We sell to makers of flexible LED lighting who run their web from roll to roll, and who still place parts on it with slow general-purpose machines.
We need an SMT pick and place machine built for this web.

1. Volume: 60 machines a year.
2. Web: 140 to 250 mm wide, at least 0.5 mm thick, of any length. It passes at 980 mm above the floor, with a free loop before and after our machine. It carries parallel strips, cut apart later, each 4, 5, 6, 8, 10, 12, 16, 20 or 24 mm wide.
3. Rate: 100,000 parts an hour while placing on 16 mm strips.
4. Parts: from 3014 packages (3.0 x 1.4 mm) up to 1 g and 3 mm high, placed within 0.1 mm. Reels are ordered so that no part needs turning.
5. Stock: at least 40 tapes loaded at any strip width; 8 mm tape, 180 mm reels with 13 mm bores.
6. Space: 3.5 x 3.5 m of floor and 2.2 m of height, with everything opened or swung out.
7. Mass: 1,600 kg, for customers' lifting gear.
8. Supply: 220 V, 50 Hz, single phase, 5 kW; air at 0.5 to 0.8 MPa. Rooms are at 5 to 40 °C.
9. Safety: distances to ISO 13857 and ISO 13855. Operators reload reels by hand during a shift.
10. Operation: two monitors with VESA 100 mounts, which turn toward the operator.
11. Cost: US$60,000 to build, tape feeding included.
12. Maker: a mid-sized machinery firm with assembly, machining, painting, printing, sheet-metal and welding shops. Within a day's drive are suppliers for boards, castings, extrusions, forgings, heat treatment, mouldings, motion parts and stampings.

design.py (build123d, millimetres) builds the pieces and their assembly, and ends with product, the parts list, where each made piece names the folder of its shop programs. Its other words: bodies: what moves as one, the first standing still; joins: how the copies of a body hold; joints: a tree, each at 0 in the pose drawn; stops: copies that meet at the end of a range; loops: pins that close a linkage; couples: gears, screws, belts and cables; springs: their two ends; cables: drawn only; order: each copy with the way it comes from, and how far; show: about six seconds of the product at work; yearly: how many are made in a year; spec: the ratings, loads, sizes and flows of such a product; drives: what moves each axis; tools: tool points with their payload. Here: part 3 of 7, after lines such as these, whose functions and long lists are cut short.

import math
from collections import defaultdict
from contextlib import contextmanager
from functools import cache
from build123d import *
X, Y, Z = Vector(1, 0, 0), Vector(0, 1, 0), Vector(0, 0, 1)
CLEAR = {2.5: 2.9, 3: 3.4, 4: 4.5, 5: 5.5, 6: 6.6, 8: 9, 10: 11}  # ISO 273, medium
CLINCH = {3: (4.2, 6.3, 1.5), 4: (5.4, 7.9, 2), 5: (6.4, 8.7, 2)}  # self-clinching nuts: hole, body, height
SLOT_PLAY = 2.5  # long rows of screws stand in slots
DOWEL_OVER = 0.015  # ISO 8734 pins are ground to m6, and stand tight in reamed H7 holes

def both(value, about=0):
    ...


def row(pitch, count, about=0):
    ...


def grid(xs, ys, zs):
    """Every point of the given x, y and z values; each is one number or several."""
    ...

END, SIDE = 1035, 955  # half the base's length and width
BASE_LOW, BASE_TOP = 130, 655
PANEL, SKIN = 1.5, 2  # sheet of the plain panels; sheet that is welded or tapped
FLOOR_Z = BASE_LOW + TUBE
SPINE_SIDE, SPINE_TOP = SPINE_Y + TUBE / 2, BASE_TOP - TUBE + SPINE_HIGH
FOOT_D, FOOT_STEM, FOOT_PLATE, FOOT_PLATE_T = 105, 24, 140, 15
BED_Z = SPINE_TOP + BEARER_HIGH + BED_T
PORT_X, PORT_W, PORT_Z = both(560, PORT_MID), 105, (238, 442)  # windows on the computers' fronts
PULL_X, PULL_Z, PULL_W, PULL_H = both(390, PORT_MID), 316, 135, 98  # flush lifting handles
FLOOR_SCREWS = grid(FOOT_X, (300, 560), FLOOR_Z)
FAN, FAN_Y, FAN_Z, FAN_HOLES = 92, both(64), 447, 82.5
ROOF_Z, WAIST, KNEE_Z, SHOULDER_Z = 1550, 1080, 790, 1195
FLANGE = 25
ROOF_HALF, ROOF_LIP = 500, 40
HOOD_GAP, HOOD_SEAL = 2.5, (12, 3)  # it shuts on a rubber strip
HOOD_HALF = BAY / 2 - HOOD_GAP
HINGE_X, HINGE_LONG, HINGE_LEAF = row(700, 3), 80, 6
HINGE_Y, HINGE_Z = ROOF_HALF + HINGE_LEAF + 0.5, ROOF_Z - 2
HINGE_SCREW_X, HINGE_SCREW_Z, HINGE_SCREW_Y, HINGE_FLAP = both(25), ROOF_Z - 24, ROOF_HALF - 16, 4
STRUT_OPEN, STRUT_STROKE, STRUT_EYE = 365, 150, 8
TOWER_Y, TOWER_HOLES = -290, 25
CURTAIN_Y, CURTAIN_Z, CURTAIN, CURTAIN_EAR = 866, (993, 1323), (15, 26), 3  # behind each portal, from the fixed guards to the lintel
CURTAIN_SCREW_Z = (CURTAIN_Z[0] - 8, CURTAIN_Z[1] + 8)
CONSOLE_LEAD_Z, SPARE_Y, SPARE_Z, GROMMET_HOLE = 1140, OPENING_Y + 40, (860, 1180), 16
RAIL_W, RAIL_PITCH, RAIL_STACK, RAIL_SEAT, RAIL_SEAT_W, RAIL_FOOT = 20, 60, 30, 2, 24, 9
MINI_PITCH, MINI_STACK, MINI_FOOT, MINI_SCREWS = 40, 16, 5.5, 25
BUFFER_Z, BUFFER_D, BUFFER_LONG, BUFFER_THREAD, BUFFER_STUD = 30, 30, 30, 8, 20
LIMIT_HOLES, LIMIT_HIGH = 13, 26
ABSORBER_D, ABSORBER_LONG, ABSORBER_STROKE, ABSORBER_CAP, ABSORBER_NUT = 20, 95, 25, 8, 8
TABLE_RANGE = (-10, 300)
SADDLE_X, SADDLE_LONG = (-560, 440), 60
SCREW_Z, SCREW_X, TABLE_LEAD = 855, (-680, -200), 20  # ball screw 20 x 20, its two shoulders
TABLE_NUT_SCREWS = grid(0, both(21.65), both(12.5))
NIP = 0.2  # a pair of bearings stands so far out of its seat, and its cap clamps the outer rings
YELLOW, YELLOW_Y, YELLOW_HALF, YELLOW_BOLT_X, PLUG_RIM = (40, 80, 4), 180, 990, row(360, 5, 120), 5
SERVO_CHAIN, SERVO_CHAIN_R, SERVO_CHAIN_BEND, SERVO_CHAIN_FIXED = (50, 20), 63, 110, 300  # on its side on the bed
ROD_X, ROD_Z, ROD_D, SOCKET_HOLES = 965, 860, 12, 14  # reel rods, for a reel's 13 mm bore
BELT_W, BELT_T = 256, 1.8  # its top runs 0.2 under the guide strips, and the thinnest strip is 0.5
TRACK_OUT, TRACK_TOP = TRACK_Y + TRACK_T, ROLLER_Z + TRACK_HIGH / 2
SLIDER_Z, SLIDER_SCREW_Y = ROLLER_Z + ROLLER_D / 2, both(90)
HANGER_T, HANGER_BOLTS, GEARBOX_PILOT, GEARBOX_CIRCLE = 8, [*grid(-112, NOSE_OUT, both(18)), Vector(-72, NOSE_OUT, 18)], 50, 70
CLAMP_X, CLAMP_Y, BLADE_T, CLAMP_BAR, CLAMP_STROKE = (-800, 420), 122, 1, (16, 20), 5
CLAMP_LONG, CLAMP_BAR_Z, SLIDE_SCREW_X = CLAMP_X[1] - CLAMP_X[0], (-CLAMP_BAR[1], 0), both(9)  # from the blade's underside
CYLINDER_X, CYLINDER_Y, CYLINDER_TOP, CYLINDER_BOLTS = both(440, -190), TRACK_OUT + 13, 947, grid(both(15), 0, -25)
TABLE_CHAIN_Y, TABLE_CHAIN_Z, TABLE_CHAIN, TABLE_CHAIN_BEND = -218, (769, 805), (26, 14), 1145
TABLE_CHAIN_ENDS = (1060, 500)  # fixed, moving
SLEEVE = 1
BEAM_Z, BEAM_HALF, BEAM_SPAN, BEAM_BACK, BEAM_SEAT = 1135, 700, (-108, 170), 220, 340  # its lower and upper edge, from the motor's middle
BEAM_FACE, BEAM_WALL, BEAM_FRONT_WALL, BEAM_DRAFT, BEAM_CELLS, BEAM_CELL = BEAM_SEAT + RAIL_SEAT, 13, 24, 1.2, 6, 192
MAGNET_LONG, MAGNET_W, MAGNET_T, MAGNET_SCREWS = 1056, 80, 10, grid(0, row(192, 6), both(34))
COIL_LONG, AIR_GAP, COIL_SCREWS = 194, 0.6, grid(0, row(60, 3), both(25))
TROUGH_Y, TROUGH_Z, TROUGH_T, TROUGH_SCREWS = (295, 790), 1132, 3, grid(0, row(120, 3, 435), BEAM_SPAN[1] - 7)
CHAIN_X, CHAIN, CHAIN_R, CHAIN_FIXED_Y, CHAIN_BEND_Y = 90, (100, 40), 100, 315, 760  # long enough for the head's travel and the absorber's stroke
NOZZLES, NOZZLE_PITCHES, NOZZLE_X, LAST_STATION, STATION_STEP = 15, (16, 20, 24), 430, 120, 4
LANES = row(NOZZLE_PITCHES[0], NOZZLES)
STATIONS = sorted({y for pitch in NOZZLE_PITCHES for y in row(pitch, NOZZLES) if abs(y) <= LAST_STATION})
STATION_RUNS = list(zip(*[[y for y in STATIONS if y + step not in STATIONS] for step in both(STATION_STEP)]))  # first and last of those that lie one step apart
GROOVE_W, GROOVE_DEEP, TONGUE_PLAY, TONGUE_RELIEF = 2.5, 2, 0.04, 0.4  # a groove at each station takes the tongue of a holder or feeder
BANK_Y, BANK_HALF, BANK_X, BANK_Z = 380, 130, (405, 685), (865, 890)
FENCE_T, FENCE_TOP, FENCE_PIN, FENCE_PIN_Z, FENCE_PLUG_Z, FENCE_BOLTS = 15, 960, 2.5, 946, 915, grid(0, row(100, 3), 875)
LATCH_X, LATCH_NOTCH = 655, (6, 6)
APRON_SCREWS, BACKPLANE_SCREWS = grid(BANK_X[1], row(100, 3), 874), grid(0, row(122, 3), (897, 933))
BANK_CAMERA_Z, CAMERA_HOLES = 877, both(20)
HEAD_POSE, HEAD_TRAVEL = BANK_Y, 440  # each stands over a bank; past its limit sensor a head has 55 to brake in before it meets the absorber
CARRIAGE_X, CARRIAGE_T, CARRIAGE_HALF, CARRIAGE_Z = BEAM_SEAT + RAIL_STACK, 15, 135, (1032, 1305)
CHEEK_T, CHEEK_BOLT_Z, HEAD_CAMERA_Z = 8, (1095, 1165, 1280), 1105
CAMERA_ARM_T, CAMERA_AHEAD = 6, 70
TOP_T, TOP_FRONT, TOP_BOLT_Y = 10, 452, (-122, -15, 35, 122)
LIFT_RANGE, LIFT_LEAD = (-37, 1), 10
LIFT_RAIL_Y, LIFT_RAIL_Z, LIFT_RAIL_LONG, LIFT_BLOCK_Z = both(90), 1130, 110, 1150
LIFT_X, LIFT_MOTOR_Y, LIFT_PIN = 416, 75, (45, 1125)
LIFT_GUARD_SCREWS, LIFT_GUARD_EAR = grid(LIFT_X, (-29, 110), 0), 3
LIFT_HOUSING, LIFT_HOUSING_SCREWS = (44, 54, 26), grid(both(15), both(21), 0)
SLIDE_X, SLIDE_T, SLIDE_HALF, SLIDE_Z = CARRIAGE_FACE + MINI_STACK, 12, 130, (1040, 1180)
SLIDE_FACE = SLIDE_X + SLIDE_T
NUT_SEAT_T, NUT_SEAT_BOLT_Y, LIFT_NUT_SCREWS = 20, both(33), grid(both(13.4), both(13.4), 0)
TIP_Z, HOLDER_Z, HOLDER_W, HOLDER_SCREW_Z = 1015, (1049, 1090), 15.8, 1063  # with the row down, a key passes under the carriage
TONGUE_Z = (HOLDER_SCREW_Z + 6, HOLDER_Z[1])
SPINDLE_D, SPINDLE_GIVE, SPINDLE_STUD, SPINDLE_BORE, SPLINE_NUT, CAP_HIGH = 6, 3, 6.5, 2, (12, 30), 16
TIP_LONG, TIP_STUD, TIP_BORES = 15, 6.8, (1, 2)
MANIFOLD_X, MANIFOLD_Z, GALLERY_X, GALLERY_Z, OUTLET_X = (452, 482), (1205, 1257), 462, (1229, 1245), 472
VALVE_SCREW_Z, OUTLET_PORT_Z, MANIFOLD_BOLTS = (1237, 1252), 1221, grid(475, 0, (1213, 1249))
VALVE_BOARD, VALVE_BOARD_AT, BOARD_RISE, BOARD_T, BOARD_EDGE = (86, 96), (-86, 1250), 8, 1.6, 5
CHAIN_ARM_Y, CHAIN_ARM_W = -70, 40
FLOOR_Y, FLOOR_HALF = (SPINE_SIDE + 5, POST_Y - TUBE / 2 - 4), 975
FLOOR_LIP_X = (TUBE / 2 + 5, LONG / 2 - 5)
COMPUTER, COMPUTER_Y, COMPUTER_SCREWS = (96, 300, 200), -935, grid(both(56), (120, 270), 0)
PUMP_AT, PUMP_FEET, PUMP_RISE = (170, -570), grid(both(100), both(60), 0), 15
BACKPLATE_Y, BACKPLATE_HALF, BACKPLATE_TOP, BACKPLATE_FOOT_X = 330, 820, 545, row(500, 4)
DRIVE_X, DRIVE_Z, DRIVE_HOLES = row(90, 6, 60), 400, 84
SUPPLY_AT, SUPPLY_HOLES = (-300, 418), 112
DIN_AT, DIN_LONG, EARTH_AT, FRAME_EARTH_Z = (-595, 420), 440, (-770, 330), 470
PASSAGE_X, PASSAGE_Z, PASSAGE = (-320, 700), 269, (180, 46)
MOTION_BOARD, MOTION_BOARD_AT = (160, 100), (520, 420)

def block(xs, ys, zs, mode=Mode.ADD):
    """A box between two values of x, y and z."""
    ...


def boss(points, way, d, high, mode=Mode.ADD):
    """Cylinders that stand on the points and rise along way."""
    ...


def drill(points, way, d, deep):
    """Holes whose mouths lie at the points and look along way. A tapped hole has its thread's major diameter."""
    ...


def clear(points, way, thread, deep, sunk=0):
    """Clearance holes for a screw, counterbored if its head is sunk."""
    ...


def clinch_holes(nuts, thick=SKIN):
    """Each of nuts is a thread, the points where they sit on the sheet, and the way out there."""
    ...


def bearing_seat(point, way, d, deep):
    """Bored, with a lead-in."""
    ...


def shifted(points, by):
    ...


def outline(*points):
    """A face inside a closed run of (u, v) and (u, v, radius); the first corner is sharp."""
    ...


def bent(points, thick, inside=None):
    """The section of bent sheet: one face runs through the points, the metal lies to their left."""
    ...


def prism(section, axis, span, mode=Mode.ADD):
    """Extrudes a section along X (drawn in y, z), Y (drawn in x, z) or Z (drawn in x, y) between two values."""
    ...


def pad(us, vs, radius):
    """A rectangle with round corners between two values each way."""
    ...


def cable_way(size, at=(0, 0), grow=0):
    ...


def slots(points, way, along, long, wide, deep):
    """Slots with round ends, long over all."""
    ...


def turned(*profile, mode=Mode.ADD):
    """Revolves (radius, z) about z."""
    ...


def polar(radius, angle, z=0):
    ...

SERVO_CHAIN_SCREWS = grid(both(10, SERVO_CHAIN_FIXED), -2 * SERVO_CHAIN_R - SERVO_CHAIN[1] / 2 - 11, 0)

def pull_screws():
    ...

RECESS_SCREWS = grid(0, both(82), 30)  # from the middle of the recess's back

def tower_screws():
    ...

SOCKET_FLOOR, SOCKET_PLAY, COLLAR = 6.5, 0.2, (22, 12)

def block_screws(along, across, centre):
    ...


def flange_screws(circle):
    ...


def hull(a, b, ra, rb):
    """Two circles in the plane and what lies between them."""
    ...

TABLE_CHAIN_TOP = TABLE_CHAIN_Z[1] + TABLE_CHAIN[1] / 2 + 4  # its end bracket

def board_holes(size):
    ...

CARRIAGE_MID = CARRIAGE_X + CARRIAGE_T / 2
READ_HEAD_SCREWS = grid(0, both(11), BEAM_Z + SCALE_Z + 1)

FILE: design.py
@cache
def make_camera_arm():
    """On a cheek's outer face, y = 0. It holds a head's second mark camera ahead of the row, and its nose shields the lens."""
    with BuildPart() as arm:
        prism(outline((400, 1120), (400, 1090, 6), (455, 1090, 15), (490, 1022, 8), (516, 1022, 10), (533, 1100, 50), (500, 1165, 20), (455, 1120, 20)), "Y", (0, CAMERA_ARM_T))
        clear(grid([NOZZLE_X + x for x in CAMERA_HOLES], CAMERA_ARM_T, HEAD_CAMERA_Z), Y, 4, CAMERA_ARM_T)
        drill(grid([NOZZLE_X + CAMERA_AHEAD + x for x in CAMERA_HOLES], CAMERA_ARM_T, HEAD_CAMERA_Z), Y, 4, CAMERA_ARM_T)
    return arm.part


CHAIN_ARM_SCREWS = grid((CARRIAGE_X + 8, CARRIAGE_X + 42), CHAIN_ARM_Y, 0)


@cache
def make_top_plate():
    """Its underside lies on z = 0. The servo (flange 60, pilot 50, circle 70) slides to tighten the belt."""
    motor = Vector(LIFT_X, LIFT_MOTOR_Y, TOP_T)
    with BuildPart() as plate:
        prism(outline((CARRIAGE_X, CARRIAGE_HALF), (CARRIAGE_X, -CARRIAGE_HALF), (402, -CARRIAGE_HALF, 5), (TOP_FRONT, -35, 10), (TOP_FRONT, 112, 10), (430, CARRIAGE_HALF, 5)), "Z", (0, TOP_T))
        drill([(LIFT_X, 0, TOP_T)], Z, 23, TOP_T)
        slots([motor], Z, Y, 53, 50.2, TOP_T)
        slots(shifted(flange_screws(70), motor), Z, Y, 8.5, CLEAR[5], TOP_T)
        clear(shifted(LIFT_HOUSING_SCREWS, Vector(LIFT_X, 0, TOP_T)), Z, 4, TOP_T, 5)
        clear(grid(CARRIAGE_MID, TOP_BOLT_Y, TOP_T), Z, 5, TOP_T)
        drill(grid(SLIDE_X + SLIDE_T / 2, NUT_SEAT_BOLT_Y, TOP_T), Z, 9, TOP_T)  # a key reaches the nut seat's bolts
        drill(shifted(CHAIN_ARM_SCREWS, Z * TOP_T), Z, 5, TOP_T)
        drill(shifted(LIFT_GUARD_SCREWS, Z * TOP_T), Z, 4, TOP_T)
    return plate.part


@cache
def make_lift_guard():
    """Covers the lift's belt and wheels, and clears the motor's screws. It is open toward the top plate, z = 0."""
    high, wall, radius = 25, 1.8, 19.5
    ends = (Vector(LIFT_X, 0), Vector(LIFT_X, LIFT_MOTOR_Y + 1.5))
    with BuildPart() as guard:
        prism(hull(*ends, radius, radius), "Z", (0, high))
        prism(hull(*LIFT_GUARD_SCREWS, 7, 7), "Z", (0, LIFT_GUARD_EAR))
        prism(hull(*ends, radius - wall, radius - wall), "Z", (0, high - wall), Mode.SUBTRACT)
        clear(LIFT_GUARD_SCREWS, -Z, 4, LIFT_GUARD_EAR)
    return guard.part


@cache
def make_lift_housing():
    """The top plate lies on z = 0, and clamps the two bearings."""
    wide, long, high = LIFT_HOUSING
    with BuildPart() as housing:
        block(both(wide / 2), both(long / 2), (-high, -NIP))
        bearing_seat((0, 0, -NIP), Z, 28, 16 - NIP)  # H7, two bearings 7001
        drill([(0, 0, 0)], Z, 23, high)
        drill(LIFT_HOUSING_SCREWS, Z, 4, 14)
    return housing.part


def lift_block_screws(x):
    return [p for y in LIFT_RAIL_Y for p in grid(x, both(MINI_SCREWS / 2, y), both(MINI_SCREWS / 2, LIFT_BLOCK_Z))]

@cache
def make_slide():
    """Lifts the whole row. A holder goes to any station: its tongue lies in the groove there, and its screw clamps it from behind."""
    give = LIFT_RANGE[1] - LIFT_RANGE[0]
    with BuildPart() as slide:
        block((SLIDE_X, SLIDE_FACE), both(SLIDE_HALF), SLIDE_Z)
        slots(grid(SLIDE_FACE, STATIONS, sum(TONGUE_Z) / 2), X, Z, TONGUE_Z[1] - TONGUE_Z[0] + GROOVE_W + 1, GROOVE_W, GROOVE_DEEP)
        prism(pad(both(17), (1106, SLIDE_Z[1] + 20), 8), "X", (SLIDE_X, SLIDE_FACE), Mode.SUBTRACT)  # room for the ball nut
        slots([(SLIDE_FACE, LIFT_PIN[0], LIFT_PIN[1] - sum(LIFT_RANGE) / 2)], X, Z, give + 8, 8.4, SLIDE_T)
        clear([(SLIDE_FACE, first, HOLDER_SCREW_Z) for first, last in STATION_RUNS if first == last], X, 4, SLIDE_T)
        for first, last in STATION_RUNS:
            if first < last:
                slots([(SLIDE_FACE, (first + last) / 2, HOLDER_SCREW_Z)], X, Y, last - first + CLEAR[4], CLEAR[4], SLIDE_T)
        clear(lift_block_screws(SLIDE_FACE), X, 3, SLIDE_T, 4)
        drill(grid(SLIDE_X + SLIDE_T / 2, NUT_SEAT_BOLT_Y, SLIDE_Z[1]), Z, 5, 15)
    return slide.part


@cache
def make_nut_seat():
    """About the screw's axis, on the slide's top edge."""
    with BuildPart() as seat:
        block(both(22), both(40), (0, NUT_SEAT_T))
        drill([(0, 0, NUT_SEAT_T)], Z, 28.5, NUT_SEAT_T)
        drill(shifted(LIFT_NUT_SCREWS, Z * NUT_SEAT_T), Z, 5, NUT_SEAT_T)
        clear(grid(SLIDE_X + SLIDE_T / 2 - LIFT_X, NUT_SEAT_BOLT_Y, NUT_SEAT_T), Z, 5, NUT_SEAT_T)
    return seat.part


HOLDER_LOW, HOLDER_TOP = (z - TIP_Z for z in HOLDER_Z)  # a nozzle's pieces are drawn about its tip
COLLAR_TOP = HOLDER_LOW - SPINDLE_GIVE
SPLINE_NUT_Z, HOLDER_FRONT = (HOLDER_TOP - 1 - SPLINE_NUT[1], HOLDER_TOP - 1), 11


@cache
def make_holder():
    """A set screw keeps the spline nut in its bore."""
    back = SLIDE_FACE - NOZZLE_X
    with BuildPart() as holder:
        block((back, HOLDER_FRONT), both(HOLDER_W / 2), (HOLDER_LOW, HOLDER_TOP))
        block((back - GROOVE_DEEP + TONGUE_RELIEF, back), both((GROOVE_W - TONGUE_PLAY) / 2), [z - TIP_Z for z in TONGUE_Z])
        bearing_seat((0, 0, HOLDER_TOP), Z, SPLINE_NUT[0], HOLDER_TOP - HOLDER_LOW)  # H7
        drill([(back, 0, HOLDER_SCREW_Z - TIP_Z)], -X, 4, 9)
        drill([(HOLDER_FRONT, 0, sum(SPLINE_NUT_Z) / 2)], X, 3, HOLDER_FRONT)
    return holder.part


@cache
def make_spindle_nose():
    """Joins tip and spindle, carries the spring, and stops on the holder at the top of its travel."""
    with BuildPart() as nose:
        turned((2.5, COLLAR_TOP), (2.5, TIP_LONG + 0.8), (3.75, TIP_LONG + 0.8), (3.75, TIP_LONG), (7, TIP_LONG), (7, COLLAR_TOP))
    return nose.part


@cache
def make_nozzle_tip():
    """A 3014 package, 1.4 wide, covers its bore; M5 into the spindle's nose."""
    top, (fine, wide) = TIP_LONG + TIP_STUD, (d / 2 for d in TIP_BORES)
    with BuildPart() as tip:
        turned((wide, 8.2), (fine, 8), (fine, 0), (1.3, 0), (1.3, 5), (2.5, 9), (2.5, TIP_LONG - 3), (5, TIP_LONG - 3), (5, TIP_LONG), (1.9, TIP_LONG), (1.9, TIP_LONG + 1.6), (2.5, TIP_LONG + 1.6), (2.5, top - 0.5), (2, top), (wide, top))
    return tip.part


@cache
def make_spindle_cap():
    """Takes the hose, and stops the spindle on the holder."""
    with BuildPart() as cap:
        block(both(7), both(7), (HOLDER_TOP, HOLDER_TOP + CAP_HIGH))
        drill([(0, 0, HOLDER_TOP)], -Z, 5, CAP_HIGH)
    return cap.part


SPRING = {"wire": 0.6, "outer": 10, "active_coils": 5, "free_length": 21, "fitted_length": SPLINE_NUT_Z[0] - COLLAR_TOP}


@cache
def make_nozzle_spring():
    with BuildPart() as spring:
        boss([(0, 0, 0)], Z, SPRING["outer"], SPRING["fitted_length"])
        drill([(0, 0, 0)], -Z, SPRING["outer"] - 2 * SPRING["wire"], SPRING["fitted_length"])
    return spring.part


GALLERY_D, GALLERY_THREAD, PORT_D = 10.2, 12, 2.5


@cache
def make_manifold():
    """A block with a blow-off and a vacuum gallery, drilled from both ends; each valve joins its outlet to one of them."""
    front = MANIFOLD_X[1]
    with BuildPart() as manifold:
        block(MANIFOLD_X, both(CARRIAGE_HALF), MANIFOLD_Z)
        drill(grid(GALLERY_X, CARRIAGE_HALF, GALLERY_Z), Y, GALLERY_D, 2 * CARRIAGE_HALF)
        drill(grid(front, LANES, GALLERY_Z), X, PORT_D, front - GALLERY_X)
        drill(grid(front, LANES, OUTLET_PORT_Z), X, PORT_D, front - OUTLET_X + 2)
        drill(grid(OUTLET_X, LANES, MANIFOLD_Z[0]), -Z, PORT_D, OUTLET_PORT_Z - MANIFOLD_Z[0] + 2)
        drill(grid(OUTLET_X, LANES, MANIFOLD_Z[0]), -Z, 5, 9)
        drill(grid(front, LANES, VALVE_SCREW_Z), X, 3, 9)
        for side in (-1, 1):
            drill(grid(GALLERY_X, side * CARRIAGE_HALF, GALLERY_Z), Y * side, GALLERY_THREAD, 14)
            drill(shifted(MANIFOLD_BOLTS, Y * side * CARRIAGE_HALF), Y * side, 4, 12)
    return manifold.part


CHAIN_LOW = TROUGH_Z + CHAIN[1] / 2
CHAIN_ARM_Z = (CARRIAGE_Z[1] + TOP_T, TROUGH_Z + 2 * CHAIN_R - SLEEVE)


@cache
def make_chain_arm():
    """Reaches from the top plate back over the beam. It carries the chain's moving end, and the head's leads are tied along it."""
    low, top = CHAIN_ARM_Z
    with BuildPart() as arm:
        block((CHAIN_X - CHAIN[0] / 2, CHAIN_ARM_SCREWS[-1].X + 10), both(CHAIN_ARM_W / 2, CHAIN_ARM_Y), CHAIN_ARM_Z)
        clear(shifted(CHAIN_ARM_SCREWS, Z * top), Z, 5, top - low)
        drill(grid(both(20, CHAIN_X), CHAIN_ARM_Y, top), Z, 4, top - low)
    return arm.part


# ======== Cabinet and boards

FRONT_FLOOR_NUTS = [(4, [p + Vector(x, COMPUTER_Y, 0) for x in PORT_X for p in COMPUTER_SCREWS], -Z), (5, shifted(PUMP_FEET, Vector(*PUMP_AT)), -Z)]
REAR_FLOOR_NUTS = [(5, grid(BACKPLATE_FOOT_X, BACKPLATE_Y - 24, 0), -Z)]


def floor_sheet(side):
    """It lies on three tubes; between them both long edges are folded down."""
    low, high = sorted(side * y for y in FLOOR_Y)
    prism(pad(both(FLOOR_HALF), (low + 2 * SKIN, high - 2 * SKIN), 5), "Z", (0, SKIN))
    for end in (-1, 1):
        prism(bent([(high, SKIN - FLANGE), (high, SKIN), (low, SKIN), (low, SKIN - FLANGE)], SKIN), "X", [end * x for x in FLOOR_LIP_X])
    clear([(end * p.X, side * p.Y, 0) for p in FLOOR_SCREWS for end in (-1, 1)], -Z, 5, SKIN)


@cache
def make_front_floor():
    with BuildPart() as floor:
        floor_sheet(-1)
        clinch_holes(FRONT_FLOOR_NUTS)
    return floor.part


@cache
def make_rear_floor():
    with BuildPart() as floor:
        floor_sheet(1)
        clinch_holes(REAR_FLOOR_NUTS)
    return floor.part


def motion_board_screws(y):
    return [Vector(MOTION_BOARD_AT[0] + p.X, y, MOTION_BOARD_AT[1] + p.Y) for p in board_holes(MOTION_BOARD)]


DRIVE_SCREWS = grid(DRIVE_X, 0, both(DRIVE_HOLES, DRIVE_Z))
SUPPLY_SCREWS = grid(SUPPLY_AT[0], 0, both(SUPPLY_HOLES, SUPPLY_AT[1]))
DIN_SCREWS = grid(both(DIN_LONG / 2 - 10, DIN_AT[0]), 0, DIN_AT[1])
BACKPLATE_NUTS = [(4, shifted(DRIVE_SCREWS + SUPPLY_SCREWS + DIN_SCREWS, Y * -SKIN), -Y), (3, motion_board_screws(-SKIN), -Y)]


@cache
def make_backplate():
    """Its face lies on y = 0 and looks to +y."""
    low = FLOOR_Z + SKIN
    with BuildPart() as plate:
        prism(bent([(-40, low), (0, low), (0, BACKPLATE_TOP), (-14, BACKPLATE_TOP)], SKIN), "X", both(BACKPLATE_HALF))
        clear(grid(BACKPLATE_FOOT_X, -24, low), -Z, 5, SKIN)
        clinch_holes(BACKPLATE_NUTS)
        drill([(EARTH_AT[0], 0, EARTH_AT[1])], Y, 5, SKIN)
        for x in PASSAGE_X:
            prism(cable_way(PASSAGE, (x, PASSAGE_Z)), "Y", (-SKIN, 0), Mode.SUBTRACT)
    return plate.part


def bare_board(size, holes):
    with BuildPart() as board:
        block(both(size[0] / 2), both(size[1] / 2), (0, BOARD_T))
        drill(holes, -Z, 3.2, BOARD_T)
    return board.part


BACKPLANE = (2 * BANK_HALF - 4, 48)
BACKPLANE_HOLES = [Vector(p.Y, p.Z - FENCE_PLUG_Z, 0) for p in BACKPLANE_SCREWS]


@cache
def make_motion_board():
    return bare_board(MOTION_BOARD, board_holes(MOTION_BOARD))


@cache
def make_valve_board():
    return bare_board(VALVE_BOARD, board_holes(VALVE_BOARD))


@cache
def make_backplane():
    return bare_board(BACKPLANE, BACKPLANE_HOLES)


# ======== Standard parts

ZERO = [(0, 0, 0)]
KEYS = {3: 2.5, 4: 3, 5: 4, 6: 5, 8: 6, 10: 8}


def hexagon(flats, span, mode=Mode.ADD):
    prism(outline(*[tuple(polar(flats / math.sqrt(3), 60 * k))[:2] for k in range(6)]), "Z", span, mode)


def shank(d, long):
    return [(0, -long), (0.39 * d, -long), (d / 2, 0.11 * d - long)]


@cache
def make_cap_screw(d, long):
    head = {3: 5.5, 4: 7, 5: 8.5, 6: 10, 8: 13, 10: 16}[d] / 2
    with BuildPart() as screw:
        turned(*shank(d, long), (d / 2, 0), (head, 0), (head, d), (0, d))
        hexagon(KEYS[d], (0.45 * d, d), Mode.SUBTRACT)
    return screw.part


@cache
def make_button_screw(d, long):
    head, high = {3: 5.7, 4: 7.6, 5: 9.5, 6: 10.5}[d] / 2, 0.55 * d
    with BuildPart() as screw:
        turned(*shank(d, long), (d / 2, 0), (head, 0), (head, 0.15 * high), (0.85 * head, 0.55 * high), (0.45 * head, high), (0, high))
        hexagon(0.6 * d, (0.3 * high, high), Mode.SUBTRACT)
    return screw.part


@cache
def make_countersunk_screw(d, long):
    with BuildPart() as screw:
        turned(*shank(d, long), (d / 2, -0.62 * d), (1.12 * d, 0), (0, 0))
        hexagon(0.6 * d, (-0.4 * d, 0), Mode.SUBTRACT)
    return screw.part


@cache
def make_set_screw(d, long):
    with BuildPart() as screw:
        turned(*shank(d, long), (d / 2, 0), (0, 0))
        hexagon(d / 2, (-0.4 * long, 0), Mode.SUBTRACT)
    return screw.part


@cache
def make_nut(d):
    flats, high = {4: (7, 3.2), 5: (8, 4.7), 6: (10, 5.2), 24: (36, 21.5)}[d]
    with BuildPart() as nut:
        hexagon(flats, (0, high))
        drill(ZERO, -Z, d, high)
    return nut.part


@cache
def make_clinch_nut(d):
    hole, body, high = CLINCH[d]
    with BuildPart() as nut:
        turned((d / 2, -0.9), (hole / 2, -0.9), (hole / 2, 0), (body / 2, 0), (body / 2, high), (d / 2, high))
    return nut.part


@cache
def make_clinch_stud(d, long):
    with BuildPart() as stud:
        turned((0, 0), (d / 2, 0), (d / 2, long - 0.12 * d), (0.38 * d, long), (0, long))
    return stud.part


@cache
def make_dowel(d, long):
    r = (d + DOWEL_OVER) / 2
    with BuildPart() as dowel:
        turned((0, 0), (r - 0.4, 0), (r, 1.6), (r, long, 0.6), (0, long))
    return dowel.part


@cache
def make_grommet(blind):
    """The sheet's outer face lies on z = 0. Each snaps in by a tapered bead; the blind one is a hollow plug."""
    hole, rim, bore = GROMMET_HOLE / 2, 10.5, 3.5
    with BuildPart() as grommet:
        if blind:
            turned((hole, 0), (rim, 0, 0.8), (rim, 2, 0.8), (0, 2), (0, 0.5), (hole - 2, 0.5), (hole - 2, -SKIN - 2), (hole - 0.5, -SKIN - 2), (hole + 0.6, -SKIN), (hole, -SKIN))
        else:
            turned((hole, 0), (rim, 0, 0.8), (rim, 2, 0.8), (bore, 2), (bore, -SKIN - 3), (hole - 1, -SKIN - 3), (hole + 1, -SKIN), (hole, -SKIN))
    return grommet.part


@cache
def make_tube_plug():
    """Its rim lies on x = 0, against a yellow beam's end."""
    wide, high, wall = YELLOW
    with BuildPart() as plug:
        prism(pad(both(wide / 2), both(high / 2), 2 * wall), "X", (0, PLUG_RIM))
        prism(pad(both(wide / 2 - wall), both(high / 2 - wall), wall), "X", (-12, 0))
        prism(pad(both(wide / 2 - wall - 2), both(high / 2 - wall - 2), wall - 2), "X", (-12, 2), Mode.SUBTRACT)
    return plug.part


@cache
def make_reel_collar():
    outer, wide = COLLAR
    with BuildPart() as collar:
        Cylinder(outer / 2, wide)
        Cylinder(ROD_D / 2 + 0.02, wide, mode=Mode.SUBTRACT)
        drill([(outer / 2, 0, 0)], X, 4, outer / 2)
    return collar.part


@cache
def make_thumb_screw():
    with BuildPart() as screw:
        turned(*shank(4, 12), (2, 0), (6, 0), (6, 4, 0.5), (0, 4))
    return screw.part


@cache
def make_edging(size):
    """A rubber channel round a cable way, over sheet that lies under z = 0."""
    with BuildPart() as edging:
        for grow, span in ((3, (0, 2)), (0, (-SKIN, 0)), (3, (-SKIN - 2, -SKIN))):
            prism(cable_way(size, grow=grow), "Z", span)
        prism(cable_way(size, grow=-2.5), "Z", (-SKIN - 2, 2), Mode.SUBTRACT)
    return edging.part


@cache
def make_ring(bore, outer, high):
    with BuildPart() as ring:
        turned((bore / 2, 0), (outer / 2, 0), (outer / 2, high), (bore / 2, high))
    return ring.part


BEARINGS = {7001: (12, 28, 8), 7002: (15, 32, 9), 6002: (15, 32, 9), 6003: (17, 35, 10)}


@cache
def make_bearing_ring(number, inner):
    bore, outer, wide = BEARINGS[number]
    race = 0.32 * (outer - bore)
    with BuildPart() as ring:
        if inner:
            turned((bore / 2, 0), ((bore + race) / 2, 0), ((bore + race) / 2, wide), (bore / 2, wide))
        else:  # with its balls and seals
            near, lip = (bore + race) / 2 + 0.15, (outer - race) / 2
            turned((near, 0.3), (lip, 0.3), (lip, 0), (outer / 2, 0), (outer / 2, wide), (lip, wide), (lip, wide - 0.3), (near, wide - 0.3))
    return ring.part


@cache
def make_lock_nut(d):
    outer, high = d + 9, 7
    with BuildPart() as nut:
        turned((d / 2, 0), (d / 2 + 2.6, 0), (outer / 2, 1), (outer / 2, high), (d / 2, high))
        with PolarLocations(outer / 2, 4):
            Box(3, 3, 2 * high, mode=Mode.SUBTRACT)
    return nut.part


@cache
def make_o_ring():
    """ISO 3601, 5 x 1; its groove is 0.8 deep."""
    with BuildPart() as ring:
        Torus(3, 0.5)
    return ring.part


@cache
def make_standoff():
    with BuildPart() as standoff:
        hexagon(5.5, (0, BOARD_RISE))
        boss(ZERO, -Z, 3, 5)
        drill([(0, 0, BOARD_RISE)], Z, 3, 6)
    return standoff.part


@cache
def make_shoulder_screw():
    with BuildPart() as screw:
        turned(*shank(5, 7), (2.5, 0), (3, 0), (3, STRUT_EYE + 0.3), (5, STRUT_EYE + 0.3), (5, STRUT_EYE + 4.8), (0, STRUT_EYE + 4.8))
        hexagon(3, (STRUT_EYE + 2, STRUT_EYE + 4.8), Mode.SUBTRACT)
    return screw.part


@cache
def make_key():
    with BuildPart() as key:
        with BuildSketch(Plane.YZ):
            SlotOverall(20, 5, rotation=90)
        extrude(amount=5)
    return key.part


@cache
def make_fitting(thread, tube):
    """Push-in fitting; it seats on z = 0."""
    flats = max(tube + 4 + (tube > 4), thread + 2)
    with BuildPart() as fitting:
        boss(ZERO, -Z, thread, 0.8 * thread)
        hexagon(flats, (0, 5 + 8 * (tube > 4)))
        boss(ZERO, Z, flats - 0.5, 13 + 10 * (tube > 4))
        boss(ZERO, Z, flats - 1.5, 16 + 10 * (tube > 4))
        drill([(0, 0, 30)], Z, tube + 0.2, 27)
        drill([(0, 0, 3)], Z, thread / 2, 3 + thread)
    return fitting.part


@cache
def make_gallery_plug():
    with BuildPart() as plug:
        turned(*shank(GALLERY_THREAD, 9), (GALLERY_THREAD / 2, 0), (7.5, 0), (7.5, 3), (0, 3))
        hexagon(6, (-2, 3), Mode.SUBTRACT)
    return plug.part


@cache
def make_buffer():
    with BuildPart() as buffer:
        turned((0, -BUFFER_STUD), (BUFFER_THREAD / 2, -BUFFER_STUD), (BUFFER_THREAD / 2, 0), (BUFFER_D / 2, 0), (BUFFER_D / 2, BUFFER_LONG, 2), (0, BUFFER_LONG))
    return buffer.part


@cache
def make_pump_mount():
    with BuildPart() as mount:
        turned((0, -8), (2.5, -8), (2.5, 0), (10, 0), (10, PUMP_RISE), (0, PUMP_RISE))
        drill([(0, 0, PUMP_RISE)], Z, 5, 7)
    return mount.part


@cache
def make_absorber():
    """Its nose lies on z = 0."""
    with BuildPart() as body:
        turned(*shank(ABSORBER_D, ABSORBER_LONG), (ABSORBER_D / 2, 0), (0, 0))
        drill(ZERO, Z, 6.1, ABSORBER_STROKE + 12)
    return body.part


@cache
def make_absorber_rod():
    tip = ABSORBER_STROKE + ABSORBER_CAP
    with BuildPart() as rod:
        turned((0, -10), (3, -10), (3, ABSORBER_STROKE), (8.5, ABSORBER_STROKE), (8.5, tip, 1.5), (0, tip))
    return rod.part


@cache
def make_absorber_nut():
    with BuildPart() as nut:
        hexagon(26, (0, ABSORBER_NUT))
        drill(ZERO, -Z, ABSORBER_D, ABSORBER_NUT)
    return nut.part


@cache
def make_hood_seal():
    with BuildPart() as seal:
        block(both(HOOD_HALF - 10), both(HOOD_SEAL[0] / 2), (0, HOOD_SEAL[1]))
    return seal.part


# ======== Bought units: guides, screws, motors

def rail_section(wide, high, waist, play=0):
    w, n = wide / 2 + play, waist / 2 + play
    half = [(w, -play), (w, 0.45 * high), (n, 0.58 * high), (n, 0.68 * high), (w, 0.8 * high), (w, high + play)]
    return outline(*half, *[(-u, v) for u, v in reversed(half)])


RAILS = {20: (RAIL_W, 17.5, 14.6), 15: (15, 10, 12.6)}


@cache
def make_rail(size, long, holes):
    pitch, hole, head, foot = (RAIL_PITCH, 6, 9.5, RAIL_FOOT) if size == 20 else (MINI_PITCH, 3.5, 6, MINI_FOOT)
    high = RAILS[size][1]
    with BuildPart() as rail:
        prism(rail_section(*RAILS[size]), "X", both(long / 2))
        drill(grid(row(pitch, holes), 0, high), Z, hole, high)
        drill(grid(row(pitch, holes), 0, high), Z, head, high - foot)
    return rail.part


def block_threads(size):
    return block_screws(X, Y, Z * RAIL_STACK) if size == 20 else grid(both(MINI_SCREWS / 2), both(MINI_SCREWS / 2), MINI_STACK)


@cache
def make_guide_block(size):
    steel, long, wide, low, top, thread, deep = (50.5, 77.5, 44, 4.6, RAIL_STACK, 5, 6) if size == 20 else (43.4, 58.8, 32, 4, MINI_STACK, 3, 4.5)
    with BuildPart() as guide:
        block(both(steel / 2), both(wide / 2), (low, top))
        block(both(long / 2), both(wide / 2 - 0.6), (low, top - 1))  # ball returns and wipers
        prism(rail_section(*RAILS[size], 0.05), "X", both(long / 2), Mode.SUBTRACT)
        drill(block_threads(size), Z, thread, deep)
    return guide.part


def spline_section(play):
    """Two ball grooves keep it from turning."""
    with BuildSketch() as section:
        Circle(SPINDLE_D / 2 + play)
        with Locations(*grid(0, both(SPINDLE_D / 2 + 0.2), 0)):
            Circle(0.7 - play, mode=Mode.SUBTRACT)
    return section.sketch


@cache
def make_spindle():
    """A hollow ball spline shaft with M5 at both ends; about its nozzle's tip."""
    ends = (COLLAR_TOP - SPINDLE_STUD, HOLDER_TOP + SPINDLE_STUD)
    with BuildPart() as spindle:
        boss([(0, 0, ends[0])], Z, 5, ends[1] - ends[0])
        prism(spline_section(0), "Z", (COLLAR_TOP, HOLDER_TOP))
        drill([(0, 0, ends[1])], Z, SPINDLE_BORE, ends[1] - ends[0])
    return spindle.part


@cache
def make_spline_nut():
    """Its preloaded balls fill the gap to the shaft"""
    with BuildPart() as nut:
        boss([(0, 0, SPLINE_NUT_Z[0])], Z, *SPLINE_NUT)
        prism(spline_section(0.02), "Z", SPLINE_NUT_Z, Mode.SUBTRACT)
    return nut.part


TABLE_SCREW_LONG = SCREW_X[1] - SCREW_X[0]
LIFT_SHOULDER = CARRIAGE_Z[1] - 2 * BEARINGS[7001][2]
LIFT_SCREW_LONG = 177


@cache
def make_table_screw():
    """The fixed bearings' shoulder lies on z = 0, the thread above it."""
    end = TABLE_SCREW_LONG
    with BuildPart() as screw:
        turned((0, -54), (6, -54), (6, -30), (7.5, -30), (7.5, 0), (10, 0), (10, end), (7.5, end), (7.5, end + 9), (7.15, end + 9), (7.15, end + 10.1), (7.5, end + 10.1), (7.5, end + 13), (0, end + 13))
    return screw.part


@cache
def make_circlip():
    with BuildPart() as clip:
        turned((7.15, 0), (9.5, 0), (9.5, 1), (7.15, 1))
        block((0, 10), both(1), (0, 1), Mode.SUBTRACT)
    return clip.part


@cache
def make_lift_screw():
    """The bearings' shoulder lies on z = 0, the thread below it."""
    with BuildPart() as screw:
        turned((0, -LIFT_SCREW_LONG), (8, -LIFT_SCREW_LONG), (8, 0), (6, 0), (6, 27), (5, 27), (5, 47), (0, 47))
        block((4, 5.8), both(1.5), (29, 44))  # key
    return screw.part


@cache
def make_ball_nut(d):
    """Its flange seats on z = 0 and lies above; the flats look along x."""
    body, long, flange, flats, holes = (39, 37, 62, 46, [(p.Z, p.Y, 0) for p in TABLE_NUT_SCREWS]) if d == 20 else (28, 47, 48, 40, LIFT_NUT_SCREWS)
    with BuildPart() as nut:
        boss(ZERO, Z, flange, 10)
        block(both(flats / 2), both(flange), (0, 10), Mode.INTERSECT)
        boss(ZERO, -Z, body, long)
        drill([(0, 0, 10)], Z, d, long + 10)
        drill(holes, -Z, 5.5, 10)
    return nut.part


COUPLING_SCREWS = grid(14, 4, (5.5, 38.5))


@cache
def make_coupling():
    """Bellows coupling with two clamping hubs, bores 12 and 19."""
    ribs = [p for z in (15, 19, 23, 27) for p in ((17, z), (19.5, z + 1), (19.5, z + 2), (17, z + 3))]
    with BuildPart() as coupling:
        turned((6, 0), (20, 0), (20, 14), (17, 14), *ribs, (17, 31), (20, 31), (20, 44), (9.5, 44), (9.5, 22), (6, 22))
        for z in (0, 33):
            block((0, 20), both(0.6), (z, z + 11), Mode.SUBTRACT)
        clear(shifted(COUPLING_SCREWS, Y * 14), Y, 4, 18, 14)
        drill(shifted(COUPLING_SCREWS, Y * -4), Y, 4, 16)
    return coupling.part


# flange, length, pilot, bolt circle, thread, shaft, its length, key
SERVOS = {"lift": (60, 110, 50, 70, 5, 14, 30, 5), "table": (80, 118, 70, 90, 6, 19, 35, 0), "belt": (80, 205, GEARBOX_PILOT, GEARBOX_CIRCLE, 6, 16, 36, 5)}


@cache
def make_servo_case(kind):
    """Its face lies on z = 0; the two plugs look to +x."""
    flange, long, pilot, circle, thread, shaft = SERVOS[kind][:6]
    half, cut = flange / 2, flange / 7
    corners = [(half, half - cut), (half - cut, half), (cut - half, half), (-half, half - cut), (-half, cut - half), (cut - half, -half), (half - cut, -half), (half, cut - half)]
    gearbox = 85 * (kind == "belt")
    with BuildPart() as case:
        prism(pad(both(half), both(half), 4), "Z", (-12, 0))
        if gearbox:
            boss(ZERO, -Z, flange - 2, gearbox)
            prism(pad(both(half), both(half), 4), "Z", (-gearbox - 10, 16 - gearbox))
        prism(outline(*corners), "Z", (22 - long, -gearbox - 1))
        boss([(0, 0, 22 - long)], -Z, flange - 6, 22)  # encoder
        boss(ZERO, Z, pilot, 3)
        for z in (12, 42):
            block((half - 6, half + 12), both(9), both(8, z - long))
        drill([(0, 0, 3)], Z, shaft + 0.1, 28)
        drill(flange_screws(circle), Z, thread, 12)
    return case.part


@cache
def make_servo_shaft(kind):
    shaft, long, key = SERVOS[kind][5:]
    with BuildPart() as rotor:
        turned((0, -24.9), (shaft / 2, -24.9), (shaft / 2, long - 0.5), (shaft / 2 - 0.5, long), (0, long))
        if key:
            block((0, shaft / 2 + 2), both(key / 2), (long - 18, long - 2))
    return rotor.part


# pitch diameter less the cords' depth, belt's width, hub's length
PULLEYS = {"lift": (27.9, 9, 8), "belt": (43.4, 15, 8)}


@cache
def make_pulley(kind, bore):
    """Flanged, with a keyway toward +x and a set screw toward +y."""
    d, wide, hub = PULLEYS[kind]
    key, top = 5 if bore > 10 else 3, hub + wide + 3
    with BuildPart() as pulley:
        turned((bore / 2, 0), (bore / 2 + 6, 0), (bore / 2 + 6, hub), (d / 2 + 2.5, hub), (d / 2 + 2.5, hub + 1), (d / 2, hub + 1), (d / 2, top - 1), (d / 2 + 2.5, top - 1), (d / 2 + 2.5, top), (bore / 2, top))
        block((0, bore / 2 + 0.46 * key), both(key / 2), (0, top), Mode.SUBTRACT)
        boss([(0, 0, hub / 2)], Y, 4, bore / 2 + 6, Mode.SUBTRACT)
    return pulley.part


@cache
def make_belt(d, span, thick, wide):
    """Round two wheels of diameter d, at the origin and at x = span."""
    with BuildPart() as belt:
        with BuildSketch():
            with Locations((span / 2, 0)):
                SlotCenterToCenter(span, d + 2 * thick)
                SlotCenterToCenter(span, d, mode=Mode.SUBTRACT)
        extrude(amount=wide / 2, both=True)
    return belt.part


@cache
def make_magnet_track():
    """Its back lies on x = 0; a thin stainless sheet covers the magnets."""
    with BuildPart() as track:
        block((0, MAGNET_T - 4), both(MAGNET_LONG / 2), both(MAGNET_W / 2))
        block((0, MAGNET_T), both(MAGNET_LONG / 2), both(28))
        with Locations(*grid(MAGNET_T, row(24, 43), 0)):
            Box(0.6, 2, 56, mode=Mode.SUBTRACT)
        slots(MAGNET_SCREWS, -X, Y, CLEAR[5] + SLOT_PLAY, CLEAR[5], MAGNET_T)
    return track.part


@cache
def make_coil():
    """Its mounting face lies on x = 0."""
    thick = CARRIAGE_X - BEAM_SEAT - AIR_GAP
    with BuildPart() as coil:
        prism(pad(both(COIL_LONG / 2), both(MAGNET_W / 2), 3), "X", (-thick, 0))
        drill(COIL_SCREWS, X, 5, 9)
    return coil.part


@cache
def make_scale():
    with BuildPart() as tape:
        block((0, 0.4), both(HEAD_TRAVEL + 40), both(4))
    return tape.part


@cache
def make_read_head():
    with BuildPart() as head:
        prism(pad(both(18), both(6.5), 1.5), "X", (BEAM_FACE + 1.4 - CARRIAGE_X, 0))
        drill(shifted(READ_HEAD_SCREWS, Z * -READ_HEAD_SCREWS[0].Z), X, 3, 8)
    return head.part


@cache
def make_limit_sensor(high):
    with BuildPart() as sensor:
        block(both(LIMIT_HOLES + 4), both(5), (0, 4))
        block(both(8), both(5), (0, high))
        clear(grid(both(LIMIT_HOLES), 0, 4), Z, 3, 4)
    return sensor.part


def chain_band(radius, thick, ends):
    return bent([(ends[0], -radius - thick / 2), (radius + thick / 2, -radius - thick / 2, radius + thick / 2 - 0.01), (radius + thick / 2, radius + thick / 2, radius + thick / 2 - 0.01), (ends[1], radius + thick / 2)], thick)


def energy_chain(size, radius, ends, link, wall, moving, inward):
    """About the middle of its bend, which looks to +x; the runs end at ends (lower, upper). The upper end travels so far inward."""
    (wide, high), skin = size, SLEEVE * moving
    bore, standing = both(wide / 2 - wall - 1), (ends[0], ends[1] + inward + 41)
    if moving:
        block((ends[1], -inward - 1), both(wide / 2 + skin), both(high / 2 + skin, radius))
        block((ends[1], 0), bore, both(high / 2 - wall, radius), Mode.SUBTRACT)
        block((ends[1] + 40, 0), both(wide / 2 + 0.1), both(high / 2 + 0.1, radius), Mode.SUBTRACT)
        pins = [Pos(-x, 0, radius) for x in range(link, int(-ends[1]) - 50, link) if x > inward + link / 2]
    else:
        prism(chain_band(radius, high, standing), "Y", both(wide / 2))
        prism(chain_band(radius, high - 2 * wall, [x - 1 for x in standing]), "Y", bore, Mode.SUBTRACT)
        count = round(math.pi * radius / link)
        pins = [Pos(-x, 0, way * radius) for way, end in zip((-1, 1), standing) for x in range(link, int(-end) - 40, link)]
        pins += [Rot(0, 180 * k / count, 0) * Pos(0, 0, radius) for k in range(count + 1)]
    with Locations(*pins):  # between two links: a gap in the crossbars, and a sunk pin in each side
        Box(link / 4, wide - 2 * wall - 4, high + 2 * skin + 2, mode=Mode.SUBTRACT)
    for side in (-1, 1):
        drill([pin.position + Y * side * (wide / 2 + skin) for pin in pins], Y * side, 0.4 * high, 0.6 if moving else wall / 2)


HEAD_CHAIN_ENDS = (CHAIN_FIXED_Y - CHAIN_BEND_Y, HEAD_POSE + CHAIN_ARM_Y - CHAIN_BEND_Y)
HEAD_CHAIN_HOLES = [grid(x, both(20), way * CHAIN_R - CHAIN[1] / 2 + 4) for x, way in zip(HEAD_CHAIN_ENDS, (-1, 1))]


@cache
def make_head_chain(moving):
    holes = HEAD_CHAIN_HOLES[moving]
    with BuildPart() as chain:
        energy_chain(CHAIN, CHAIN_R, [x - 12 for x in HEAD_CHAIN_ENDS], 45, 4, moving, HEAD_TRAVEL - HEAD_POSE)
        block(both(12, holes[0].X), both(CHAIN[0] / 2 - 5), (holes[0].Z, holes[0].Z + CHAIN[1]), Mode.SUBTRACT)  # open end bracket
        clear(holes, Z, 4, 4 + SLEEVE)
    return chain.part


TABLE_CHAIN_R, TRAY_TOP = (TABLE_CHAIN_Z[1] - TABLE_CHAIN_Z[0]) / 2, SPINE_TOP + PANEL + SKIN
TABLE_CHAIN_HOLES = [grid(both(10, x - TABLE_CHAIN_BEND), 0, z - sum(TABLE_CHAIN_Z) / 2) for x, z in zip(TABLE_CHAIN_ENDS, (TRAY_TOP, TABLE_CHAIN_TOP))]


@cache
def make_table_chain(moving):
    ends = [x - TABLE_CHAIN_BEND for x in TABLE_CHAIN_ENDS]
    with BuildPart() as chain:
        energy_chain(TABLE_CHAIN, TABLE_CHAIN_R, [x - 18 for x in ends], 15, 2.5, moving, TABLE_RANGE[1])
        if moving:
            block(both(18, ends[1]), both(TABLE_CHAIN[0] / 2), (TABLE_CHAIN_R + TABLE_CHAIN[1] / 2, TABLE_CHAIN_HOLES[1][0].Z))
            drill(TABLE_CHAIN_HOLES[1], Z, 4, 6.5)
        else:
            block(both(18, ends[0]), both(TABLE_CHAIN[0] / 2), (TABLE_CHAIN_HOLES[0][0].Z, -TABLE_CHAIN_R - TABLE_CHAIN[1] / 2))
            drill(TABLE_CHAIN_HOLES[0], -Z, 4, 6)
    return chain.part


SERVO_CHAIN_AT = Plane(origin=(SERVO_CHAIN_BEND, -SERVO_CHAIN_R, BED_Z + SERVO_CHAIN[0] / 2 + SLEEVE + 0.5), x_dir=-X, z_dir=Y)
SERVO_CHAIN_END, SERVO_CHAIN_EAR = Vector(SADDLE_X[1] - SADDLE_LONG / 2, 0, SCREW_Z), 4  # its moving end takes the second saddle's spare nut holes


@cache
def make_servo_chain(moving):
    local, (wide, high), ear = SERVO_CHAIN_AT.to_local_coords, SERVO_CHAIN, SERVO_CHAIN_EAR
    end, feet = local(SERVO_CHAIN_END), [local(p + Z * BED_Z) for p in SERVO_CHAIN_SCREWS]
    fast = SERVO_CHAIN_BEND - SERVO_CHAIN_FIXED
    with BuildPart() as chain:
        energy_chain(SERVO_CHAIN, SERVO_CHAIN_R, (fast - 18, end.X), 30, 3, moving, -TABLE_RANGE[0])
        if moving:
            for side in (-1, 1):
                block((end.X, end.X + ear), both(19, end.Y), (end.Z + side * (high / 2 - 1), end.Z + side * 28))
            clear([local(SERVO_CHAIN_END + p) for p in TABLE_NUT_SCREWS], -X, 5, ear)
        else:
            block(both(18, fast), (feet[0].Y, feet[0].Y + ear), (feet[0].Z - 8, 1 - SERVO_CHAIN_R - high / 2))
            clear(feet, -Y, 4, ear)
    return chain.part


BELT_TOP = SLIDER_Z + BELT_T
CLAMP_Z = TRACK_TOP + CLAMP_STROKE  # half the slides' stroke brings the blade onto the strip, or without one onto the track

CYLINDER_HALF, CYLINDER_TABLE = CYLINDER_Y - TRACK_OUT, CLAMP_Z + CLAMP_BAR_Z[0] - CYLINDER_TOP
CYLINDER_PORTS = grid(15, CYLINDER_HALF, (-7, -37))  # air at the first shuts the clamp, at the second opens it


@cache
def make_cylinder_body():
    """Its rod's axis is z, its top z = 0; drawn with the rod out."""
    with BuildPart() as body:
        prism(pad(both(21), both(CYLINDER_HALF), 2), "Z", (-44, 0))
        block(both(4), (0, CYLINDER_HALF + 5), (-44, 0))  # guide rail
        drill(ZERO, Z, 10.1, 8)
        drill([(0, 0, -8)], Z, 20, 2 * CLAMP_STROKE + 8)
        clear(shifted(CYLINDER_BOLTS, Y * CYLINDER_HALF), Y, 5, 2 * CYLINDER_HALF, 6)
        drill(CYLINDER_PORTS, Y, 4.2, 6)
    return body.part


@cache
def make_cylinder_rod():
    """Piston, rod and the table, whose carriage runs on the body's rail."""
    top, out = CYLINDER_TABLE, CYLINDER_HALF + 9
    with BuildPart() as rod:
        turned((0, -16), (9.95, -16), (9.95, -8), (5, -8), (5, top), (0, top))
        block(both(14), (-6, out), (top - 6, top))
        block(both(9), (CYLINDER_HALF + 0.5, out), (-24, top))
        block(both(4.05), (CYLINDER_HALF, CYLINDER_HALF + 5.05), (-24, top - 6), Mode.SUBTRACT)
        drill(grid(SLIDE_SCREW_X, 0, top), Z, 4, 6)
    return rod.part


@cache
def make_valve():
    """Its face lies on x = 0, its ports at the manifold's heights."""
    with BuildPart() as valve:
        block((0, 14), both(6), (OUTLET_PORT_Z - 6, MANIFOLD_Z[1]))
        block((0, 34), both(6), (OUTLET_PORT_Z - 6, VALVE_SCREW_Z[0] - 5))  # coil and plug
        boss([(24, 0, OUTLET_PORT_Z - 6)], -Z, 11, 14)  # filter
        clear(grid(14, 0, VALVE_SCREW_Z), X, 3, 14)
        drill(grid(0, 0, (OUTLET_PORT_Z, *GALLERY_Z)), -X, PORT_D, 6)
    return valve.part


@cache
def make_camera():
    """Looks along +z; its foot lies on y = 0, with the two holes at z = 0."""
    with BuildPart() as camera:
        block(both(26), (0, 4), both(8))
        block(both(14.5), (0, 33), (-18, 30))
        boss([(0, 19, 30)], Z, 24, 30)
        boss([(0, 19, 58)], Z, 37, 12)  # ring light
        drill([(0, 19, 70)], Z, 18, 8)
        boss([(0, 19, -18)], -Z, 12, 10)
        clear(grid(CAMERA_HOLES, 4, 0), Y, 4, 4)
    return camera.part


PICK_Z = BELT_TOP + 1.5


@cache
def make_feeder():
    """Its nose lies on x = 0 against the fence; the tail carries the film take-up and the handle."""
    low, pick, tail = BANK_Z[1], NOZZLE_X - BANK_X[0], BANK_X[1] - BANK_X[0]
    with BuildPart() as feeder:
        prism(outline((0, low), (tail + 30, low), (tail + 50, 925, 10), (405, 925, 5), (405, 942, 10), (350, 985, 60), (280, 1000, 150), (90, 1000, 15), (62, PICK_Z + 4, 10), (pick + 8, PICK_Z + 4), (pick + 8, PICK_Z), (0, PICK_Z, 6)), "Y", both(7.8))
        catch = LATCH_X - BANK_X[0] + LATCH_NOTCH[0] / 2 - 0.1
        block((catch + 3, tail), both(GROOVE_W / 2 - 0.05), (low - GROOVE_DEEP + TONGUE_RELIEF, low))  # tongue
        block((catch - 70, tail + 50), (2.5, 8), (low, low + 5), Mode.SUBTRACT)
        prism(outline((catch - 71, low), (catch - 4, low), (catch, low - 0.8), (catch, low), (tail + 5, low), (tail + 5, low + 1), (catch - 71, low + 1)), "Y", (3, 7.8))  # sprung latch
        boss([(0, 0, FENCE_PIN_Z)], -X, FENCE_PIN, 7)
        block((-16.2, 0), both(3), both(4, FENCE_PLUG_Z))  # plug, four contacts at 2.0
        block((7, pick + 8), both(6.1), (PICK_Z - 4, PICK_Z), Mode.SUBTRACT)  # way of an 8 or 12 mm tape, IEC 60286-3
        prism(bent([(7, PICK_Z - 4), (7, low + 12, 25), (tail + 9, low + 12, 8), (tail + 9, low - 1)], 3), "Y", both(6.1), Mode.SUBTRACT)  # the empty tape goes back and out over the apron
        prism(outline((tail + 10, 945), (385, 940, 4), (342, 972, 30), (tail + 10, 980, 5)), "Y", both(8), Mode.SUBTRACT)
        for side in (-1, 1):  # covers of the sprocket's and the take-up's motor
            drill([(pick + 6, side * 7.8, 950), (200, side * 7.8, 955)], Y * side, 46, 0.8)
    return feeder.part


# ======== Bought units on the covers

@cache
def make_foot():
    top = BASE_LOW + 25
    with BuildPart() as foot:
        turned((0, 0), (FOOT_D / 2, 0, 3), (FOOT_D / 2, 16, 8), (36, 40, 30), (22, 52, 10), (21, BASE_LOW - FOOT_PLATE_T - 24), (FOOT_STEM / 2, BASE_LOW - FOOT_PLATE_T - 24), (FOOT_STEM / 2, top), (0, top))
    return foot.part


@cache
def make_flush_handle():
    """Its rim lies on y = 0, outside the panel."""
    with BuildPart() as pull:
        prism(pad(both(PULL_W / 2), both(PULL_H / 2), 8), "Y", (-2, 0))
        prism(pad(both(PULL_W / 2 - 17), both(PULL_H / 2 - 13), 5), "Y", (0, 14))
        prism(pad(both(PULL_W / 2 - 19), both(PULL_H / 2 - 15), 4), "Y", (-2, 12), Mode.SUBTRACT)
        block(both(PULL_W / 2 - 18), (-2, 4), (-8, PULL_H / 2 - 14))  # flap to grip
        clear(pull_screws(), Y, 4, 2)
    return pull.part


@cache
def make_port_filter():
    with BuildPart() as mat:
        prism(pad(both(PORT_W / 2 + 10), (PORT_Z[0] - 5, PORT_Z[1] + 10), 4), "Y", (0, 8))
    return mat.part


@cache
def make_fan():
    """Its face lies on x = 0."""
    with BuildPart() as fan:
        prism(pad(both(FAN / 2), both(FAN / 2), 6), "X", (-25, 0))
        drill(ZERO, X, FAN - 4, 25)
        boss([(-2, 0, 0)], -X, 34, 23)
        with Locations(*[Rot(360 / 7 * k, 0, 0) * Pos(-11, 0, 28) * Rot(0, 0, 55) for k in range(7)]):
            Box(22, 1.2, 26)
        block((-25, -22), both(FAN / 2), both(2))
        drill(grid(0, both(FAN_HOLES / 2), both(FAN_HOLES / 2)), X, 4, 10)
    return fan.part


AIR_SET = ((-45, 118), (20, 85))  # each unit's place across the recess, and its top
DRY_PORT = Vector(14, -12, 2)  # under the branch block, ahead of the lubricator


@cache
def make_air_set():
    """Filter-regulator with gauge, branch block and lubricator, about the middle of the recess's back."""
    with BuildPart() as air:
        block((0, 3), both(92), (18, 42))
        block((0, 60), (-30, 5), (12, 48))
        for y, _ in AIR_SET:
            prism(pad((24, 72), both(24, y), 6), "Z", (2, 56))
            with Locations((48, y, 2)):
                Cylinder(18, 88, align=(Align.CENTER, Align.CENTER, Align.MAX))
                Cylinder(6, 100, align=(Align.CENTER, Align.CENTER, Align.MAX))
            block((64, 67), both(3, y), (-70, -25), Mode.SUBTRACT)  # sight slots
        drill([(48, y, 56) for y, _ in AIR_SET], Z, 10, 12)
        boss([(72, AIR_SET[0][0], 30)], X, 38, 14)
        boss([(48, 44, 30)], Y, 16, 14)
        boss([(48, -69, 8)], -Y, 12, 8)
        boss([DRY_PORT], Z, 12, 12)
        clear(RECESS_SCREWS, -X, 5, 3)
    return air.part


@cache
def make_air_knob(d, high):
    with BuildPart() as knob:
        turned((0, -10), (5, -10), (5, 0), (d / 2, 0), (d / 2 - 1, high, 4), (0, high))
    return knob.part


SWITCH_GLANDS = grid(31, both(22), -54)


@cache
def make_main_switch():
    with BuildPart() as switch:
        block((0, 3), both(92), (18, 42))
        prism(pad(both(50), both(60, 30), 8), "X", (0, 62))
        boss(SWITCH_GLANDS, Z, 28, 24)
        clear(RECESS_SCREWS, -X, 5, 3)
    return switch.part


@cache
def make_switch_handle():
    with BuildPart() as handle:
        boss(ZERO, X, 50, 8)
        block((0, 24), both(6), both(28))
    return handle.part


MAINS_PLUG_AT, MAINS_PLUG_LONG = Vector(-END - 100, 380, 36), 165


@cache
def make_mains_plug():
    """IEC 60309, 32 A; its cable enters at z = 0."""
    radius, face = MAINS_PLUG_AT.Z, MAINS_PLUG_LONG
    with BuildPart() as plug:
        turned((0, 0), (14, 0), (17, 30), (30, 55), (30, 110), (radius, 110), (radius, 119), (28.5, 119), (28.5, face), (25, face), (25, 125), (0, 125))
        boss([polar(15, angle, 125) for angle in (90, 210, 330)], Z, 6, 34)
    return plug.part


@cache
def make_gland():
    with BuildPart() as gland:
        boss(ZERO, -Z, 20, 10)
        hexagon(24, (0, 18))
        turned((0, 18), (11, 18), (11, 26, 4), (0, 26))
        drill([(0, 0, 26)], Z, 12.2, 36)
    return gland.part


@cache
def make_button_body(collar):
    """For a 22.3 hole; it seats on z = 0."""
    with BuildPart() as body:
        turned((0, -42), (9, -42), (9, -14), (11, -14), (11, 0), (14.5, 0), (14.5, collar - 1), (13.5, collar), (0, collar))
    return body.part


@cache
def make_mushroom():
    with BuildPart() as head:
        turned((0, 0), (10, 0), (12, 10), (20, 14), (20, 23, 4), (0, 25))
    return head.part


TOWER = (98, 177, 47, 41)  # where its body starts and ends, a lamp's height, its diameter


@cache
def make_tower_base():
    low, top, _, d = TOWER
    with BuildPart() as base:
        prism(pad(both(TOWER_HOLES + 7), both(TOWER_HOLES + 7), 6), "Z", (0, 6))
        boss(ZERO, Z, 30, 30)
        boss([(-11, 0, 46)], X, 50, 22)  # folding knuckle
        boss([(-17, 0, 46)], X, 16, 34)
        turned((0, 60), (9, 60), (9, low - 6), (15, low), (d / 2, low + 14), (d / 2, top), (0, top))
        clear(tower_screws(), -Z, 4, 6)
        drill(ZERO, -Z, 12, 25)
    return base.part


@cache
def make_tower_lamp():
    with BuildPart() as lamp:
        turned((0, 0), (TOWER[3] / 2, 0, 1), (TOWER[3] / 2, TOWER[2], 1), (0, TOWER[2]))
    return lamp.part


@cache
def make_photo_sensor():
    """Its back lies on z = 0."""
    with BuildPart() as sensor:
        prism(pad(both(15), (-14, 12), 2), "Z", (0, 11))
        clear(grid(both(10), 0, 11), Z, 3, 11)
    return sensor.part


@cache
def make_light_curtain():
    """Sender or receiver, about its middle. Its back lies on x = 0, and its window looks to -y."""
    (deep, wide), half, holes = CURTAIN, (CURTAIN_Z[1] - CURTAIN_Z[0]) / 2, (CURTAIN_SCREW_Z[1] - CURTAIN_SCREW_Z[0]) / 2
    with BuildPart() as curtain:
        prism(pad((-deep, 0), both(wide / 2), 2), "Z", both(half))
        prism(pad(both(8), both(holes + 6), 4), "X", (-CURTAIN_EAR, 0))
        block(both(4, -deep / 2), (-wide / 2, 0.5 - wide / 2), both(half - 3), Mode.SUBTRACT)
        clear(grid(0, 0, both(holes)), X, 4, CURTAIN_EAR)
    return curtain.part


@cache
def make_guard(ends, screws, deep):
    """The coded magnetic switch of a hood, or its magnet."""
    with BuildPart() as guard:
        prism(pad(ends, both(12), 3), "X", (0, deep))
        clear(grid(deep, screws, 0), X, 4, deep)
    return guard.part


@cache
def make_hinge_leaf(moving):
    """About the pin, which runs along x. The fixed leaf lies on the roof, the moving one hangs on the hood's back.."""
    half, reach, roof = HINGE_LONG / 2, HINGE_Y - ROOF_HALF, ROOF_Z - HINGE_Z
    with BuildPart() as leaf:
        if moving:
            block(both(half), (0.5, reach), (-36, -reach - 1))
            block(both(half / 2 - 0.1), (0.5, reach - 0.3), (-reach - 1, 0))
            boss([(0.1 - half / 2, 0, 0)], X, 2 * reach - 0.4, half - 0.2)
            drill([(half, 0, 0)], X, 5.1, HINGE_LONG)
            drill(grid(HINGE_SCREW_X, reach, HINGE_SCREW_Z - HINGE_Z), Y, 5, HINGE_LEAF)
        else:
            block(both(half), (-36, -reach - 1), (roof, roof + HINGE_FLAP))
            for xs in ((-half, -half / 2), (half / 2, half)):
                block(xs, (-reach - 1, 0), (roof, roof + HINGE_FLAP))
                boss([(xs[0], 0, 0)], X, 2 * reach - 0.4, half / 2)
            boss([(-half, 0, 0)], X, 5, HINGE_LONG)
            clear(grid(HINGE_SCREW_X, HINGE_SCREW_Y - HINGE_Y, roof), -Z, 5, HINGE_FLAP)
    return leaf.part


STRUT_BODY = STRUT_OPEN - STRUT_STROKE - 20


def strut_eye(toward):
    boss([(0, 0, -STRUT_EYE / 2)], Z, 14, STRUT_EYE)
    block((0, 16 * toward), both(4), both(STRUT_EYE / 2))
    drill([(0, 0, STRUT_EYE / 2)], Z, 6.1, STRUT_EYE)
